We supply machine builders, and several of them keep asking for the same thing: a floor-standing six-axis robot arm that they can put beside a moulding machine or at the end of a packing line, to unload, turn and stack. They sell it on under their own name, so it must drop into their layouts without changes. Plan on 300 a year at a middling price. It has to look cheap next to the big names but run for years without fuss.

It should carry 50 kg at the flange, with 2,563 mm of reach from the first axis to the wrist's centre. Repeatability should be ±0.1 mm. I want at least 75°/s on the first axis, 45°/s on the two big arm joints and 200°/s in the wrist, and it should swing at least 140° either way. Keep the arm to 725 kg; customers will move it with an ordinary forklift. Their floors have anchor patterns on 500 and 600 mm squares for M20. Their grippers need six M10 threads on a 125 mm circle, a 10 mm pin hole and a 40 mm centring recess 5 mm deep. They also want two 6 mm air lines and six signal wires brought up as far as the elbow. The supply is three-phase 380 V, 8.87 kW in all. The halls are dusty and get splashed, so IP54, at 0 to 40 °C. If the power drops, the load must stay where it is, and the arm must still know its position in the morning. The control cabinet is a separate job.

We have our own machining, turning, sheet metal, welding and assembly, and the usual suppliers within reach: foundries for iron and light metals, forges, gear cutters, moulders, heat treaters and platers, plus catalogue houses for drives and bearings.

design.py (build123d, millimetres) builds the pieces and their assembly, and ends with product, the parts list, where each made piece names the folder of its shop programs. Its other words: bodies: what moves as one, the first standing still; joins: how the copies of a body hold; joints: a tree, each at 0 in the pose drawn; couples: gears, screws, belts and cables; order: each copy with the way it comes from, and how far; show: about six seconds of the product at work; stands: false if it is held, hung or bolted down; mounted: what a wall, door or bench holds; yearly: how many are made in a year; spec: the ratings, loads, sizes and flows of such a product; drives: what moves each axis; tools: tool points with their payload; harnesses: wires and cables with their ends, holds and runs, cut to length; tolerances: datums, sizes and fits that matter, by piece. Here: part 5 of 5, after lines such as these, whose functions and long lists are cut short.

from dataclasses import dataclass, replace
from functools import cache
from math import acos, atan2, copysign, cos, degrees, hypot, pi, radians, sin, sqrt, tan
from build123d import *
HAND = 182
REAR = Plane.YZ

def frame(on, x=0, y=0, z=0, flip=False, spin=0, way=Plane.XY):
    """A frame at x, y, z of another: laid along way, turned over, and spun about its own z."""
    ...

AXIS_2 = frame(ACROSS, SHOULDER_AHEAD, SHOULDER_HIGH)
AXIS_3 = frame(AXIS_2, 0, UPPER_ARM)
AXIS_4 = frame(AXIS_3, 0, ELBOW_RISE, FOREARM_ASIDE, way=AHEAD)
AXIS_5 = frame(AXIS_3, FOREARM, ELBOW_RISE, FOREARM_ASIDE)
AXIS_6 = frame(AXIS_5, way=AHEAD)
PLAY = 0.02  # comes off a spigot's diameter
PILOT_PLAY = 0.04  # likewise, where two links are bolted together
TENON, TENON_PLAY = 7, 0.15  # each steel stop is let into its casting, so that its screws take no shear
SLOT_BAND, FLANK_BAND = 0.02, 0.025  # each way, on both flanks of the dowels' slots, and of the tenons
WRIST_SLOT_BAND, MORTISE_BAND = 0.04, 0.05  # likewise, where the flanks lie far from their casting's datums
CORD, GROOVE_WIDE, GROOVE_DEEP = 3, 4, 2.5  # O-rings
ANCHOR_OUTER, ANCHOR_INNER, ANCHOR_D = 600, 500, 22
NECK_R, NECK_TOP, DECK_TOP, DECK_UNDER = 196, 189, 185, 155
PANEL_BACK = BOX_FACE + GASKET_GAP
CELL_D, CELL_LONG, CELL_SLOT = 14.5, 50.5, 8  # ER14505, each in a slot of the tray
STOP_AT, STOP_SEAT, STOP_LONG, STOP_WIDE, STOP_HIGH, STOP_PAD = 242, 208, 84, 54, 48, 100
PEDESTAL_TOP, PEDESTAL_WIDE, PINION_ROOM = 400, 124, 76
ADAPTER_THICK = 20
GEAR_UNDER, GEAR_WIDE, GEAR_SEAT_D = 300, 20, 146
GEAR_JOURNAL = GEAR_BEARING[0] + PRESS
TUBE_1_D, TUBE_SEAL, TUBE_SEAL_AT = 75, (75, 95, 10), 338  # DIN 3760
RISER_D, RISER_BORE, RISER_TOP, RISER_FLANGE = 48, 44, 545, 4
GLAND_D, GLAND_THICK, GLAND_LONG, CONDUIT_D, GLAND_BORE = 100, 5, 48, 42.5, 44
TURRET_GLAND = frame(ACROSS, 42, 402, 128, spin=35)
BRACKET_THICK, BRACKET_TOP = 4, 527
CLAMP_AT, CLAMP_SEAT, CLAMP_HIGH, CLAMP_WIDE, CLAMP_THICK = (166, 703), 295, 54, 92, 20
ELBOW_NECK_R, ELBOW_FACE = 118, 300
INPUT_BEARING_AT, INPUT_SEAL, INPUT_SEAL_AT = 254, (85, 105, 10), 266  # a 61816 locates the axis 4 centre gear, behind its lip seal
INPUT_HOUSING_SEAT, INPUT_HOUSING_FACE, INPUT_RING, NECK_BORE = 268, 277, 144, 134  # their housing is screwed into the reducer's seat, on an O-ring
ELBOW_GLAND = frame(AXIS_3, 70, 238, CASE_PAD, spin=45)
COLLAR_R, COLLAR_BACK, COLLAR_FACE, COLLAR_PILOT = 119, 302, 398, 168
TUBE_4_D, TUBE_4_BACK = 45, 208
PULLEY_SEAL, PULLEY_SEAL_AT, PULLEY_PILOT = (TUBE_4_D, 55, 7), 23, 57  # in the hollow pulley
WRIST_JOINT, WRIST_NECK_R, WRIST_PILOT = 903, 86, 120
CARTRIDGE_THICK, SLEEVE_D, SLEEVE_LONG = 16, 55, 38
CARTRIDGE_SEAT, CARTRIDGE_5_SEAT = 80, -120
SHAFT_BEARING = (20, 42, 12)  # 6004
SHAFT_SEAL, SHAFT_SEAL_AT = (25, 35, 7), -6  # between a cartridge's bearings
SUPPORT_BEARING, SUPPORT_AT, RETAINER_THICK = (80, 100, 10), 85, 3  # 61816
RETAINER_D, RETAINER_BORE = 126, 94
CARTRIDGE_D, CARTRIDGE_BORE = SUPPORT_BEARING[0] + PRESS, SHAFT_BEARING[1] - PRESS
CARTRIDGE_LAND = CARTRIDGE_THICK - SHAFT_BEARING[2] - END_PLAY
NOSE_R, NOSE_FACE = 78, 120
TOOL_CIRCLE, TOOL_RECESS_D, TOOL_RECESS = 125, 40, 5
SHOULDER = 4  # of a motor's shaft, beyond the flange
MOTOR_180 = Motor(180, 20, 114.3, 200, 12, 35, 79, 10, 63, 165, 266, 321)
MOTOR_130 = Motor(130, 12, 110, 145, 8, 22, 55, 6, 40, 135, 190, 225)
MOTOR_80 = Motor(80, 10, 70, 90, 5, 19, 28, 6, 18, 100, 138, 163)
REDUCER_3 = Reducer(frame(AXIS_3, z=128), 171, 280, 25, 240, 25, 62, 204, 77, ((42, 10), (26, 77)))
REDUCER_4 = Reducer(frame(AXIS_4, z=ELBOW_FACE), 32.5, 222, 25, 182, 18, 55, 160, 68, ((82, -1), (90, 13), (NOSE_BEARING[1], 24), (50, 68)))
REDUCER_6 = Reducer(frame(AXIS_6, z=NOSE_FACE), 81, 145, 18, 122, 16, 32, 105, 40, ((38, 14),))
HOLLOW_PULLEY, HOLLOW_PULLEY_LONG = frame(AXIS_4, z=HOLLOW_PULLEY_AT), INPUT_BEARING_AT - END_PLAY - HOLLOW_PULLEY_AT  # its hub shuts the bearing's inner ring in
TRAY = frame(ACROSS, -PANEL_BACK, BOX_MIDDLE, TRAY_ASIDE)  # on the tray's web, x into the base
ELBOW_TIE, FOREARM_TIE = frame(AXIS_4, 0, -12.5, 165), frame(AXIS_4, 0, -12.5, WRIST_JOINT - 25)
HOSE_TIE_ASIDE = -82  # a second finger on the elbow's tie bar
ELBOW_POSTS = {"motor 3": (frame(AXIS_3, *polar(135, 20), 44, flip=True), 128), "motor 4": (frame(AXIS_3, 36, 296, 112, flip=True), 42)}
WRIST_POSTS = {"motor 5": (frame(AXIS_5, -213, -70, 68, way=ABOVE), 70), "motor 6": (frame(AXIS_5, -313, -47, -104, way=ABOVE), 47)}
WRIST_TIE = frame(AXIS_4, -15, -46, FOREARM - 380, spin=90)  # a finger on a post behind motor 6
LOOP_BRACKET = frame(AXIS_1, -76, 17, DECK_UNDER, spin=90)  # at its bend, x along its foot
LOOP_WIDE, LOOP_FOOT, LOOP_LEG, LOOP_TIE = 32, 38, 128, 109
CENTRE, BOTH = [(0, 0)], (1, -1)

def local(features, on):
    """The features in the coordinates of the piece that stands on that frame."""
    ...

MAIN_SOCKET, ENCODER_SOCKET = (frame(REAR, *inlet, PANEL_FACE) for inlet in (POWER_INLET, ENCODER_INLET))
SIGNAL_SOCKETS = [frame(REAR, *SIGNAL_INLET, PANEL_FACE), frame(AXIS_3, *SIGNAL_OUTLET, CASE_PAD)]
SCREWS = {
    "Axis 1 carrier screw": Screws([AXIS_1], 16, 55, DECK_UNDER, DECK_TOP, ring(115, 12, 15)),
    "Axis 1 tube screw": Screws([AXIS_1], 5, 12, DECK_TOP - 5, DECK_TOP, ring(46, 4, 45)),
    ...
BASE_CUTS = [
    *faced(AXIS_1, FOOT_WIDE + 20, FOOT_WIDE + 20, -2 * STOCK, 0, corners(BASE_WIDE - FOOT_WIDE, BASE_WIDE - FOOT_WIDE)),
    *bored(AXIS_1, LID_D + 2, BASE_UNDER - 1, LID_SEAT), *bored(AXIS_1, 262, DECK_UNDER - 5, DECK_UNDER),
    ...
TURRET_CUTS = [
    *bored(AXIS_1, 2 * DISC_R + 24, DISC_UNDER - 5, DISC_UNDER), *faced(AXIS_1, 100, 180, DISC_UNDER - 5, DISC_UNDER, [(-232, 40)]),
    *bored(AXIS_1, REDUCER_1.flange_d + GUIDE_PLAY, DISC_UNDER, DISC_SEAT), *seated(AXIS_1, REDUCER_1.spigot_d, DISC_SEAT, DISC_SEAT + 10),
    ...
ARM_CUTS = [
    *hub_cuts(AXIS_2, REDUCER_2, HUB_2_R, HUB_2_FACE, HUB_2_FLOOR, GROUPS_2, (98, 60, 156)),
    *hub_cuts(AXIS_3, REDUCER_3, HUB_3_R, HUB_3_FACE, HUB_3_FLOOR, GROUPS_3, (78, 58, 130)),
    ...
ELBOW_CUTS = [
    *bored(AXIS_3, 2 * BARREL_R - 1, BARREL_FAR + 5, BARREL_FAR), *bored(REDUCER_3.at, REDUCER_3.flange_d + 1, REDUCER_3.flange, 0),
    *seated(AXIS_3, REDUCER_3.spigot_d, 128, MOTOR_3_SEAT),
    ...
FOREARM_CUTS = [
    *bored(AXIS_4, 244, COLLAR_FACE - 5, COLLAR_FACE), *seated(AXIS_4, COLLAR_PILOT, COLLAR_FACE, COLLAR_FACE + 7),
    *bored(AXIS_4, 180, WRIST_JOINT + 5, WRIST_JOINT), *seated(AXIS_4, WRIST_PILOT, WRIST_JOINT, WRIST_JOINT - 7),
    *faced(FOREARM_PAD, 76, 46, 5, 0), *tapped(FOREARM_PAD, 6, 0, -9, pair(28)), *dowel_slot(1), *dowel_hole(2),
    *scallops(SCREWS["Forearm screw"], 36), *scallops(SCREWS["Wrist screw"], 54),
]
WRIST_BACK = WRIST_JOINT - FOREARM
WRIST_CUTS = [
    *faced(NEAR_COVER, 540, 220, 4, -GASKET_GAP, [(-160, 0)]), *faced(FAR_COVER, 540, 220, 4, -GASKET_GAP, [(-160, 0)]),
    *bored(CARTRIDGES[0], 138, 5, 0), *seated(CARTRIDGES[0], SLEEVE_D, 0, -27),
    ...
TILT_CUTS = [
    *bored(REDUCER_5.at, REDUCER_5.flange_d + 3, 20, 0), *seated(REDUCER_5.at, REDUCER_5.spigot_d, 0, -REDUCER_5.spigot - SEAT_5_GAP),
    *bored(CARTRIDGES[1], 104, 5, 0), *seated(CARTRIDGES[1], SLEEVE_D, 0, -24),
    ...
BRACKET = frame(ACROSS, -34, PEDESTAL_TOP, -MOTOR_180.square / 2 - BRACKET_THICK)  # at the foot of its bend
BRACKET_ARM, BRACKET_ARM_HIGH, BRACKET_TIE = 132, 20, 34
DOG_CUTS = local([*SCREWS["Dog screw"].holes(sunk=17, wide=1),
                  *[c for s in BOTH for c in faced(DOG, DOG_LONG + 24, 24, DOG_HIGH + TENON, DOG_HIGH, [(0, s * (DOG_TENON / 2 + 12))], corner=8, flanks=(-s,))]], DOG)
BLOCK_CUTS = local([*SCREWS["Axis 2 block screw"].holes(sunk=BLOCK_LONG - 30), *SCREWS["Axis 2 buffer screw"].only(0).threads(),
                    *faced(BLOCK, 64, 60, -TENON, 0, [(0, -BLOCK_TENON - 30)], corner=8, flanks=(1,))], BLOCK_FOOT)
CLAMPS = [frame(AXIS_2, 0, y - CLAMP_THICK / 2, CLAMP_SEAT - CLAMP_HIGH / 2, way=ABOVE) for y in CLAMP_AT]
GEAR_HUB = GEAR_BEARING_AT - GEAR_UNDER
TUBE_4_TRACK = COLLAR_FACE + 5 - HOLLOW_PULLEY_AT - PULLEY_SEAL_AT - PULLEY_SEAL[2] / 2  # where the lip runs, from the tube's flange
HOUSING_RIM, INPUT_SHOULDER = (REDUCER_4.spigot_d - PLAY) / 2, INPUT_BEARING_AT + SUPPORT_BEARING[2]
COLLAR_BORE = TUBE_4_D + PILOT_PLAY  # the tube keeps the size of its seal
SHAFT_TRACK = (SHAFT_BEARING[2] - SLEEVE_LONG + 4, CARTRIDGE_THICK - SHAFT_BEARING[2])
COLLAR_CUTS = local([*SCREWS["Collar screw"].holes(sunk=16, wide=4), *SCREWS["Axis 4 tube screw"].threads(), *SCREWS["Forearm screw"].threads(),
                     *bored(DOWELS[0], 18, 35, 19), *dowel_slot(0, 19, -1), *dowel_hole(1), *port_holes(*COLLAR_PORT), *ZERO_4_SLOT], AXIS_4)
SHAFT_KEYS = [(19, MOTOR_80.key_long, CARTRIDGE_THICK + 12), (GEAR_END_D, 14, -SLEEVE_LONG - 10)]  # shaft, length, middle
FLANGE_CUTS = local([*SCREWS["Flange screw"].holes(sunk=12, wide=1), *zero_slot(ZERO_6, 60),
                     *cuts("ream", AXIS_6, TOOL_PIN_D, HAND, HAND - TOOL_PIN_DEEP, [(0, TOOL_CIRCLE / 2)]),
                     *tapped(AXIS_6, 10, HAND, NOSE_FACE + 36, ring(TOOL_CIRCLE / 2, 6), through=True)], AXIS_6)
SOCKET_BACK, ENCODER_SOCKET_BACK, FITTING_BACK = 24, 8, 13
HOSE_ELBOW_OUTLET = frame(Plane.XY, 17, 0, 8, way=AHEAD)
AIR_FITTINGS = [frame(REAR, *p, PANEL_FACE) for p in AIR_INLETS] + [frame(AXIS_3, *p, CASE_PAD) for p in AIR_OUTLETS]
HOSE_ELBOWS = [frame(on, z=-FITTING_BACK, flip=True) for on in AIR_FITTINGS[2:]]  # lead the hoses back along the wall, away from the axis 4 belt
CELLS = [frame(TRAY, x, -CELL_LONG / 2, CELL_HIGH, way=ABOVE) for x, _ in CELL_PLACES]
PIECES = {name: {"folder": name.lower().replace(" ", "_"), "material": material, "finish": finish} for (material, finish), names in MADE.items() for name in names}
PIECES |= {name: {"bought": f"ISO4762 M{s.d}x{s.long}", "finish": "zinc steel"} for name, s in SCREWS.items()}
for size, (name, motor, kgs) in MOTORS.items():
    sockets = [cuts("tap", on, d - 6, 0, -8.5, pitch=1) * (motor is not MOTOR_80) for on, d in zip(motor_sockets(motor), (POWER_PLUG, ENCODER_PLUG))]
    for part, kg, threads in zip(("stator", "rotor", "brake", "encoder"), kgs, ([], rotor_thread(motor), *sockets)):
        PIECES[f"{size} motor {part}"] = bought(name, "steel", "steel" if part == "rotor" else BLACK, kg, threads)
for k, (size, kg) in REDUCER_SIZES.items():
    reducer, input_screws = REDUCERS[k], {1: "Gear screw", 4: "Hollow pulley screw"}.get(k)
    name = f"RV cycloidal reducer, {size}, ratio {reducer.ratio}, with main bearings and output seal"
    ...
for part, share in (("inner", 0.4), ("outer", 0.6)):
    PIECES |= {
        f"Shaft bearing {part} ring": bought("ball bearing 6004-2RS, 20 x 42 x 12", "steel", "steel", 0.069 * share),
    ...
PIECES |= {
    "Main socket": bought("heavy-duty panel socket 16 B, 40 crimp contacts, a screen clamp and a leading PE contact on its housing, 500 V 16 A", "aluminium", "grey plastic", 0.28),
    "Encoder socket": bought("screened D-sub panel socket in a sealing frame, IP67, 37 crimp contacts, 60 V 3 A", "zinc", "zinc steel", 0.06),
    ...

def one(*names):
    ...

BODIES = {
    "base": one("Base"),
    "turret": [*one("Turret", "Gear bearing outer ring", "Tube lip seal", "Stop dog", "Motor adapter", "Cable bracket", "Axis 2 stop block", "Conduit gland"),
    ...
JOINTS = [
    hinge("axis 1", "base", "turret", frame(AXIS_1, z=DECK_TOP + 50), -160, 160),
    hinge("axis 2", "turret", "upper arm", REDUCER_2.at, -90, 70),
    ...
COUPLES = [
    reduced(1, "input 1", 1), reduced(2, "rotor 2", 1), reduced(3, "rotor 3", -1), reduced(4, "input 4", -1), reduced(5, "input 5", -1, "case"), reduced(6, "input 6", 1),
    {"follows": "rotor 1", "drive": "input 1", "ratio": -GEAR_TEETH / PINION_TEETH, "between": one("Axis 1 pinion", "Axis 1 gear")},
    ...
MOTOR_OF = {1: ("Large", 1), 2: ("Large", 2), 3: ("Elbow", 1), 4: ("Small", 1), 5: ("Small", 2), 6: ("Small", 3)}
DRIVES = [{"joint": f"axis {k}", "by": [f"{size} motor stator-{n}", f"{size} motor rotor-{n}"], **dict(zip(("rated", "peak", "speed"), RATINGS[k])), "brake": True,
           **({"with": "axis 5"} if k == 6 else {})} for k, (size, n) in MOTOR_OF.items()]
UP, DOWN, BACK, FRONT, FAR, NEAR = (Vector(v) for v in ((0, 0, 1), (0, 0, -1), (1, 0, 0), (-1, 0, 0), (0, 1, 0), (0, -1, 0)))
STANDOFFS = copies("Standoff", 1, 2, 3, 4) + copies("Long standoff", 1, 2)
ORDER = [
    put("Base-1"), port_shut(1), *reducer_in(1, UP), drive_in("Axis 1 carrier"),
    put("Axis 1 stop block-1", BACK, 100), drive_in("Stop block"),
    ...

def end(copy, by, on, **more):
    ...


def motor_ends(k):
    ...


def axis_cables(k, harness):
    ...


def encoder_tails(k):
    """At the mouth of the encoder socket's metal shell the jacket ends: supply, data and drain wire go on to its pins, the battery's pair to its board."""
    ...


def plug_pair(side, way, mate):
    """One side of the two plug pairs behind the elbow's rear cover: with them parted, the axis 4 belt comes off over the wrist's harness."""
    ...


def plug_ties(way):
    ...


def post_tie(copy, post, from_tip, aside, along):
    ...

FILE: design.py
ENDS = {
    "main": end("Main socket-1", "heavy-duty 40", frame(MAIN_SOCKET, z=-SOCKET_BACK, flip=True, spin=90), amps=16),
    "main earth": end("Main socket-1", "ferrule", frame(MAIN_SOCKET, y=-40, z=-SOCKET_BACK, flip=True), pitch=8),
    "encoders": end("Encoder socket-1", "D-sub 37", frame(ENCODER_SOCKET, z=-ENCODER_SOCKET_BACK, flip=True)),
    "jackets": {"by": "strip", "at": frame(ENCODER_SOCKET, z=-54).origin, "along": BACK},
    "panel earth": {"on": "Panel earth screw-1", "by": "ring M5", "at": frame(REAR, *SCREWS["Panel earth screw"].at[0], PANEL_BACK).origin, "out": DOWN, "row": FRONT},
    "earth": {"on": "Earth screw-1", "by": "ring M6", "at": [*SCREWS["Earth screw"].at[0], DECK_UNDER], "out": FRONT, "row": DOWN},
    "board": {"board": "Battery board-1", "ref": "J3"},
    **{f"cell plug {k}": {"board": "Battery board-1", "ref": f"J{k}", "keyed": "either cell may take either socket"} for k in (1, 2)},
    **{f"cell {k}": end(f"Encoder cell-{k}", "lead", frame(on, z=CELL_LONG * (k == 1), flip=k == 2), pitch=3) for k, on in enumerate(CELLS, 1)},
    **{f"air {k}": end(f"Air fitting-{k}", "fitting", frame(on, z=-FITTING_BACK, flip=True)) for k, on in enumerate(AIR_FITTINGS[:2], 1)},
    **{f"air {k + 2}": end(f"Hose elbow-{k}", "fitting", Plane(on.location * HOSE_ELBOW_OUTLET.location)) for k, on in enumerate(HOSE_ELBOWS, 1)},
    **{f"signal {k}": end(f"Signal socket-{k}", "solder", frame(on, z=-FITTING_BACK, flip=True), pitch=2) for k, on in enumerate(SIGNAL_SOCKETS, 1)},
    **{name: plug for k in (1, 2, 3, 4) for name, plug in motor_ends(k).items()},
    **plug_pair("out", FAR, "Wrist.{} in"),
}
HOLDS = {
    "fork": {"at": [150, 0, 100], "along": BACK},
    "base": {"tie": "Loop bracket-1", "at": frame(LOOP_BRACKET, -17, 0, -LOOP_TIE).origin, "along": BACK},
    "riser": {"by": "Riser seal-1", "at": [0, 0, RISER_TOP - 8], "along": UP},
    "well": {"tie": "Cable bracket-1", "at": frame(BRACKET, 8, BRACKET_TOP - PEDESTAL_TOP - BRACKET_ARM_HIGH / 2, BRACKET_TIE).origin, "along": UP},
    "motor 1": {"at": [150, 100, 615], "along": BACK},
    "motor 2": {"at": [-280, -80, 450], "along": [0.7, 0.7, 0]},
    **{name: {"by": f"Conduit gland-{k}", "at": frame(on, z=GLAND_LONG / 2).origin, "along": FAR} for k, (name, on) in enumerate((("turret gland", TURRET_GLAND), ("elbow gland", ELBOW_GLAND)), 1)},
    **{name: {"by": f"Gland seal-{k}", "at": frame(on, z=-7).origin, "along": FAR} for k, (name, on) in enumerate((("turret seal", TURRET_GLAND), ("elbow seal", ELBOW_GLAND)), 1)},
    "motor 3": post_tie("Elbow housing-1", ELBOW_POSTS["motor 3"], 86, BACK * 10 + UP * 8, [-0.4, 0.85, 0.35]),
    "encoder 3": post_tie("Elbow housing-1", ELBOW_POSTS["motor 3"], 12, BACK * 9, FAR),
    "motor 4": post_tie("Elbow housing-1", ELBOW_POSTS["motor 4"], 6, DOWN * 11.5 + BACK * 3, [0.6, -0.75, 0.3]),
    "hoses": {"tie": "Elbow housing-1", "at": frame(ELBOW_TIE, HOSE_TIE_ASIDE, 11.5).origin, "along": BACK},
    **plug_ties(FAR),
    **{f"clamp {k}": {"by": f"Conduit clamp-{k}", "at": frame(on, z=CLAMP_THICK / 2).origin, "along": UP, "after": f"Clamp screw-{2 * k}"}
       for k, on in enumerate(CLAMPS, 1)},
}
WRIST_HOLDS = {
    "elbow": {"tie": "Elbow housing-1", "at": ELBOW_TIE.origin + UP * 12.5, "along": BACK},
    "wrist": {"tie": "Forearm-1", "at": FOREARM_TIE.origin + UP * 12.5, "along": BACK},
    **plug_ties(NEAR),
    "neck": {"tie": "Wrist body-1", "at": WRIST_TIE.origin + NEAR * 13.5, "along": BACK, "after": "Wrist screw-8"},
    **{name: {**post_tie("Wrist body-1", WRIST_POSTS[name], *place), "after": "Wrist screw-8"}
       for name, *place in (("motor 5", 10, BACK * 12, UP), ("motor 6", 8, BACK * 10 + NEAR * 7, UP))},
}


def run(cover, *via):
    return {"via": via, "cover": cover} if cover else via


RUNS = [
    run(None, "main", 135, "fork"),
    run(None, "main earth", 185, "fork"),
    run("twisted", "encoders", 12, "jackets"),
    run("braid", "jackets", 168, [235, 0, 68], "fork"),
    run("twisted", "board", 235, [205, 76, 100], [250, 62, 66], [310, 30, 63], "jackets"),
    run(None, "panel earth", 240, [340, -34, 95], [270, -35, 92], "fork"),
    run(None, "air 1", 235, "fork"),
    run(None, "air 2", 225, "fork"),
    run(None, "signal 1", 225, "fork"),
    run("braid", "fork", 455, [100, -22, 94], [30, -92, 80], [-70, -110, 66], [-130, -62, 54], [-114, -8, 47], "base"),
    run(None, "earth", 190, [-110, -50, 130], [-130, -15, 78], "base"),
    run(None, "base", 545, [-20, 0, 68], [0, 0, 150], [0, 0, 350], "riser"),  # unbound and greased, so that each cable twists by itself
    run("braid", "riser", 275, [8, 30, 600], [50, 102, 622], "motor 1"),
    run("braid", "motor 1", 155, [240, 95, 607], "m1"),
    run(None, "motor 1", 195, [205, 112, 665], [200, 80, 718], "e1"),
    run("braid", "riser", 195, [4, -18, 585], [18, -56, 578], "well"),
    run("braid", "well", 400, [5, -62, 460], [-50, -45, 435], [-95, 12, 432], [-140, 24, 432], [-180, -25, 432], [-235, -50, 445], "motor 2"),
    run("braid", "motor 2", 88, "m2"),
    run(None, "motor 2", 245, [-280, -150, 460], [-265, -250, 485], "e2"),
    run("sleeve", "riser", 375, [-18, 16, 596], [-58, 48, 572], [-50, 36, 470], [-42, 75, 406], "turret seal"),
    run(None, "turret seal", 31, "turret gland"),
    # This loop stands out beyond 340 from axis 1 wherever it hangs low, and so swings clear of the stop block.
    run("conduit 32", "turret gland", 1000, [-40, 270, 385], [-45, 345, 300], [-150, 360, 236], [-299, 350, 273], [-355, 335, 418], [-325, 300, 580], [-315, 268, 690], "clamp 1"),
    run("conduit 32", "clamp 1", 540, "clamp 2"),
    run("conduit 32", "clamp 2", 550, [-318, 270, 1350], [-350, 300, 1480], [-380, 305, 1600], [-385, 250, 1665], "elbow gland"),
    run(None, "elbow gland", 31, "elbow seal"),
    run("braid", "elbow seal", 265, [-402, 90, 1645], [-430, 70, 1580], [-448, 32, 1525], "motor 3"),
    run("braid", "motor 3", 76, "m3"),
    run(None, "motor 3", 79, "encoder 3"),
    run(None, "encoder 3", 140, [-432, -115, 1445], [-400, -135, 1420], "e3"),
    run("braid", "elbow seal", 90, "motor 4"),
    run(None, "motor 4", 105, [-324, 36, 1716], [-338, 6, 1716], "m4"),
    run(None, "motor 4", 68, "e4"),
    run("braid", "elbow seal", 175, [-405, 98, 1650], [-430, 96, 1595], "hoses"),
    run(None, "hoses", 67, "air 3"),
    run(None, "hoses", 65, "air 4"),
    run(None, "hoses", 54, "signal 2"),
    run("braid", "elbow seal", 130, "power tie"),
    run("braid", "elbow seal", 128, [-356, 96, 1652], "encoders tie"),
    run(None, "power tie", 31, "power out"),
    run(None, "encoders tie", 34, "encoders out"),
]
WRIST_RUNS = [
    run(None, "power in", 31, "power tie"),
    run(None, "encoders in", 34, "encoders tie"),
    run("braid", "power tie", 245, [-345, -60, 1645], [-410, -20, 1595], "elbow"),
    run("braid", "encoders tie", 245, [-345, -58, 1618], [-410, -16, 1580], "elbow"),
    run("braid", "elbow", 748, "wrist"),
    run("braid", "wrist", 146, "neck"),
    run("braid", "neck", 210, [-1390, 45, 1516], [-1450, 78, 1520], "motor 5"),
    run("braid", "neck", 170, [-1372, -5, 1517], [-1383, -50, 1526], "motor 6"),
    run(None, "motor 5", 66, "m5"),
    run(None, "motor 5", 68, "e5"),
    run(None, "motor 6", 65, "m6"),
    run(None, "motor 6", 69, "e6"),
]
HARNESSES = [
    {"name": "Arm", "after": "Forearm screw-8", "ends": {name: plug for name, plug in ENDS.items() if "cell" not in name}, "holds": HOLDS, "runs": RUNS,
     "wires": [*[wire for k in MOTOR_OF for wire in encoder_tails(k)],
               ["PE", "main earth.1", "earth.1", "4 mm2 flex green-yellow"], ["PE", "main earth.2", "panel earth.1", "2.5 mm2 flex green-yellow"]],
     "cables": [*[c for k in MOTOR_OF for c in axis_cables(k, "Arm")],
                *[{"kind": "PU hose 6x4", "d": 6, "from": f"air {k}", "to": f"air {k + 2}"} for k in (1, 2)],
                {"kind": "6x0.14 screened robot cable", "d": 5, "from": "signal 1", "to": "signal 2",
                 "cores": [[f"IO{k}", str(k), str(k), colour, 0.5] for k, colour in enumerate(("white", "brown", "green", "yellow", "grey", "pink"), 1)]}]},
    {"name": "Wrist", "after": "Forearm screw-8", "ends": plug_pair("in", NEAR, "Arm.{} out") | motor_ends(5) | motor_ends(6), "holds": WRIST_HOLDS, "runs": WRIST_RUNS,
     "cables": [c for k in (5, 6) for c in axis_cables(k, "Wrist")]},
    *[{"name": f"Cell {k}", "after": "Cell clamp screw-2", "ends": {name: ENDS[name] for name in (f"cell {k}", f"cell plug {k}")},
       "runs": [[f"cell {k}", 95, frame(TRAY, 68, side * 42, 22).origin, f"cell plug {k}"]],
       "wires": [[net, f"cell {k}.{pin}", f"cell plug {k}.{pin}", f"AWG26 {colour}", 0.001] for pin, net, colour in ((1, plus, "red"), (2, "GND", "black"))]}
      for k, plus, side in ((1, "CELL_A", 1), (2, "CELL_B", -1))],
]

# ---------------------------------------------------------------- fits
SEATS = {"Base": BASE_CUTS, "Turret": TURRET_CUTS, "Upper arm": local(ARM_CUTS, AXIS_2), "Elbow housing": local(ELBOW_CUTS, AXIS_3),
         "Forearm": local(FOREARM_CUTS, AXIS_4), "Wrist body": local(WRIST_CUTS, AXIS_5), "Tilt housing": local(TILT_CUTS, AXIS_5)}
COAXIAL, DATUM_SEAT = 0.03, 200  # zone of a seat's axis; the seats over this size are the datums of their castings
ZONES = {"Elbow housing": 0.15, "Forearm": 0.2,  # their seats only place the next link, which the controller is calibrated to
         "Turret": 0.08, "Wrist body": 0.06, "Tilt housing": 0.04}  # what milling and boring hold at their size; the gears' backlash bears it
FLANK_BANDS = {"Base": MORTISE_BAND, "Turret": MORTISE_BAND, "Wrist body": WRIST_SLOT_BAND}


def fit(d, z, size, **more):
    """A diameter round the piece's own axis; js and JS lie on sizes that are drawn amid their field."""
    return {"at": [0, 0, z], "d": d, "size": size, **more}


def level(x, y, z, band):
    return {"at": [x, y, z], "place": band}

def flank_levels(features, band=FLANK_BAND):
    return [level(*(c.place * Pos(0, s * c.size[1] / 2, -c.depth / 2)).position, band) for c in features for s in c.flanks]


FITS = {name: [{"at": (c.place * Pos(0, 0, -c.depth / 2)).position, "d": c.d, "size": "H7", **({"position": ZONES.get(name, COAXIAL)} if c.d < DATUM_SEAT else {})}
               for c in features if c.kind in ("seat", "ream")] + flank_levels(features, FLANK_BANDS.get(name, SLOT_BAND))
        for name, features in (SEATS | {"Axis 4 collar": COLLAR_CUTS, "Tool flange": FLANGE_CUTS}).items()}
FITS["Wrist body"] += [{"at": [WRIST_BACK - 3, 0, 0], "d": WRIST_PILOT - PILOT_PLAY, "size": "js7"}]
FITS["Tilt housing"] += [level(35, 0, CARTRIDGE_SEAT, 0.05), level(CARTRIDGE_SEAT, 0, 35, 0.05)]
FITS["Axis 4 collar"] += [fit(REDUCER_4.carrier_d, ELBOW_FACE + REDUCER_4.face - 4, "H7"), fit(COLLAR_PILOT - PILOT_PLAY, COLLAR_FACE + 2, "js7"), fit(COLLAR_BORE, COLLAR_FACE, "H7")]
FITS["Tool flange"] += [fit(REDUCER_6.carrier_d, NOSE_FACE + REDUCER_6.face - 2, "H7"), fit(TOOL_RECESS_D, HAND - 3, "H7", position=COAXIAL), fit(2 * NOSE_R, HAND - 10, "h8")]
FITS |= {
    "Axis 1 gear": [fit(GEAR_JOURNAL, GEAR_HUB + 6, "js5"), fit(GEAR_SEAT_D, 2, "H6")],
    "Axis 1 pinion": [fit(MOTOR_180.shaft, 40, "H6")],
    "Motor adapter": [fit(MOTOR_180.pilot, 2, "H7"), fit(PINION_ROOM - PLAY, ADAPTER_THICK + 1, "js7", position=COAXIAL)],
    "Axis 3 motor plate": [fit(MOTOR_130.pilot, 2, "H7", position=COAXIAL), fit(REDUCER_3.spigot_d - PILOT_PLAY, 9, "js7")],
    "Axis 1 cable tube": [fit(TUBE_1_D, TUBE_SEAL_AT + 5 - DECK_TOP, "h8", ra=0.4)],
    "Axis 4 cable tube": [fit(TUBE_4_D, TUBE_4_TRACK, "h8", ra=0.4)],
    "Input housing": [fit(SUPPORT_BEARING[1], INPUT_BEARING_AT + 5, "H7", position=COAXIAL), fit(INPUT_SEAL[1], INPUT_SEAL_AT + 5, "H8"),
                      fit(2 * HOUSING_RIM, INPUT_HOUSING_SEAT + 5, "h7"), level(RETAINER_BORE / 2 + 1.5, 0, INPUT_SHOULDER, 0.03),
                      level((INPUT_RING + GROOVE_WIDE) / 2, 0, INPUT_HOUSING_SEAT + GROOVE_DEEP, 0.05)],
    "Pulley": [fit(MOTOR_80.shaft, 12, "H7")],
    "Hollow pulley": [fit(PULLEY_PILOT, HOLLOW_PULLEY_LONG - 2, "H7"), fit(PULLEY_SEAL[1], PULLEY_SEAL_AT + 3, "H8")],
    "Bearing cartridge": [fit(CARTRIDGE_D, 10, "js5"), fit(CARTRIDGE_BORE, 10, "JS5"), fit(CARTRIDGE_BORE, 6 - SLEEVE_LONG, "JS5"), fit(SLEEVE_D - PLAY, -10, "js6"),
                          fit(SHAFT_SEAL[1], SHAFT_SEAL_AT + 3, "H8"), level(19.5, 0, CARTRIDGE_LAND, 0.03), level(19.5, 0, SHAFT_BEARING[2] - SLEEVE_LONG, 0.03)],
    "Wrist shaft": [fit(SHAFT_BEARING[0], 10, "js5"), fit(SHAFT_BEARING[0], 6 - SLEEVE_LONG, "js5"), fit(SHAFT_SEAL[0], SHAFT_SEAL_AT + 3, "h8", ra=0.4),
                    *[fit(d - PLAY, z, "js7") for d, _, z in SHAFT_KEYS], level(10.7, 0, SHAFT_TRACK[1], 0.03), level(10.7, 0, SHAFT_BEARING[2] - SLEEVE_LONG, 0.03)],
    "Axis 1 stop block": [level(0, s * STOP_WIDE / 2, TENON / 2, FLANK_BAND) for s in BOTH],
    "Axis 2 stop block": [level(0, 0, TENON / 2, FLANK_BAND), *flank_levels(BLOCK_CUTS)],
    "Stop dog": flank_levels(DOG_CUTS),
}
# The forearm is measured as it is mounted: from its rear face, its pilot, and one flank of the slot that clocks it; the other flank takes the width's whole band.
DATUMS = {"Forearm": {"datums": [[-COLLAR_PILOT / 2 - 10, 0, COLLAR_FACE], [COLLAR_PILOT / 2, 0, COLLAR_FACE + 4], FITS["Forearm"].pop()["at"]]}}
FITS["Forearm"][-1]["place"] = 2 * SLOT_BAND
DATUMS["Wrist body"] = {"datums": [[WRIST_BACK, 0, WRIST_PILOT / 2 + 10], [WRIST_BACK - 3, 0, (WRIST_PILOT - PILOT_PLAY) / 2], FITS["Wrist body"].pop(-3)["at"]]}  # likewise
FITS["Wrist body"][-2]["place"] = 2 * WRIST_SLOT_BAND
# The pinion is measured from the end that meets the motor shaft's shoulder, and from its bore; its keyway locates nothing.
DATUMS["Axis 1 pinion"] = {"datums": [[-MOTOR_180.shaft / 2 - 5, 0, SHOULDER], [-MOTOR_180.shaft / 2, 0, 40]]}

product = {
    "name": "Six-axis industrial robot arm, 50 kg payload, 2563 mm reach",
    "yearly": 300,
    "pieces": PIECES,
    "bodies": BODIES,
    "joins": [
        *[[copy, "Battery tray-1", "press"] for copy in STANDOFFS],  # self-clinching: their heads sink into the sheet
        # The lip seals' rubber rims are 0.3 over size
        *[[*one(seal, seat), "press"] for seal, seat in (("Tube lip seal", "Turret"), ("Input lip seal", "Input housing"), ("Pulley lip seal", "Hollow pulley"),
                                                         ("Riser seal", "Riser tube"))],
        ["Riser tube-1", "Riser flange-1", "weld"],  # a TIG fillet all round
        *[[f"Hose elbow-{k}", f"Air fitting-{k + 2}", "press"] for k in (1, 2)],  # the fitting's collet grips the stem
        *[[f"Shaft lip seal-{k}", f"Bearing cartridge-{k}", "press"] for k in (1, 2, 3)],
        *[[f"Dowel pin-{k}", f"{seat}-1", "press"] for k, seat in enumerate(("Axis 4 reducer carrier", "Axis 4 collar", "Forearm", "Axis 5 reducer carrier"), 1)],
        ["Gear bearing inner ring-1", "Axis 1 gear-1", "press"], ["Foot bearing inner ring-1", "Axis 1 input gear-1", "press"],
        ["Nose bearing inner ring-1", "Axis 4 input gear-1", "press"],
        ["Support bearing inner ring-1", "Bearing cartridge-2", "press"], ["Support bearing inner ring-2", "Axis 4 input gear-1", "press"],
        ["Cell pad-1", "Cell clamp-1", "glue"],
        *[[f"Shaft bearing outer ring-{k}", f"Bearing cartridge-{(k + 1) // 2}", "press"] for k in range(1, 7)],
    ],
    "joints": JOINTS,
    "couples": COUPLES,
    "drives": DRIVES,
    "harnesses": HARNESSES,
    "tools": [{"on": "Tool flange-1", "at": frame(AXIS_6, z=HAND).origin, "payload_kg": 50}],
    "tolerances": {name: {"general": "ISO 2768-mK", **DATUMS.get(name, {}), "features": features} for name, features in FITS.items()},
    "order": ORDER,
    "show": [
        {"move": {"axis 1": -45, "axis 2": -30, "axis 3": 0, "axis 5": -60}, "seconds": 1.3},
        {"move": {"axis 2": 10, "axis 3": 15, "axis 5": -115}, "seconds": 1},
        {"move": {"axis 1": 60, "axis 4": 90, "axis 5": 45, "axis 6": 180}, "seconds": 1.6},
        {"move": {"axis 2": -25, "axis 3": -10, "axis 4": 0, "axis 5": -55, "axis 6": -90}, "seconds": 1.4},
        {"move": {"axis 1": 0, "axis 2": 0, "axis 3": 0, "axis 5": 0, "axis 6": 0}, "seconds": 1.2},
    ],
    "stands": False,
    "mounted": ["Base-1"],
    "spec": {"grams": 725000, "volts": 380, "watts": 8870, "ip": 54, "celsius": [0, 40], "mates": [["Tool flange-1", f"PCD {TOOL_CIRCLE}"], ["Base-1", f"holes {ANCHOR_INNER}"]]},
}
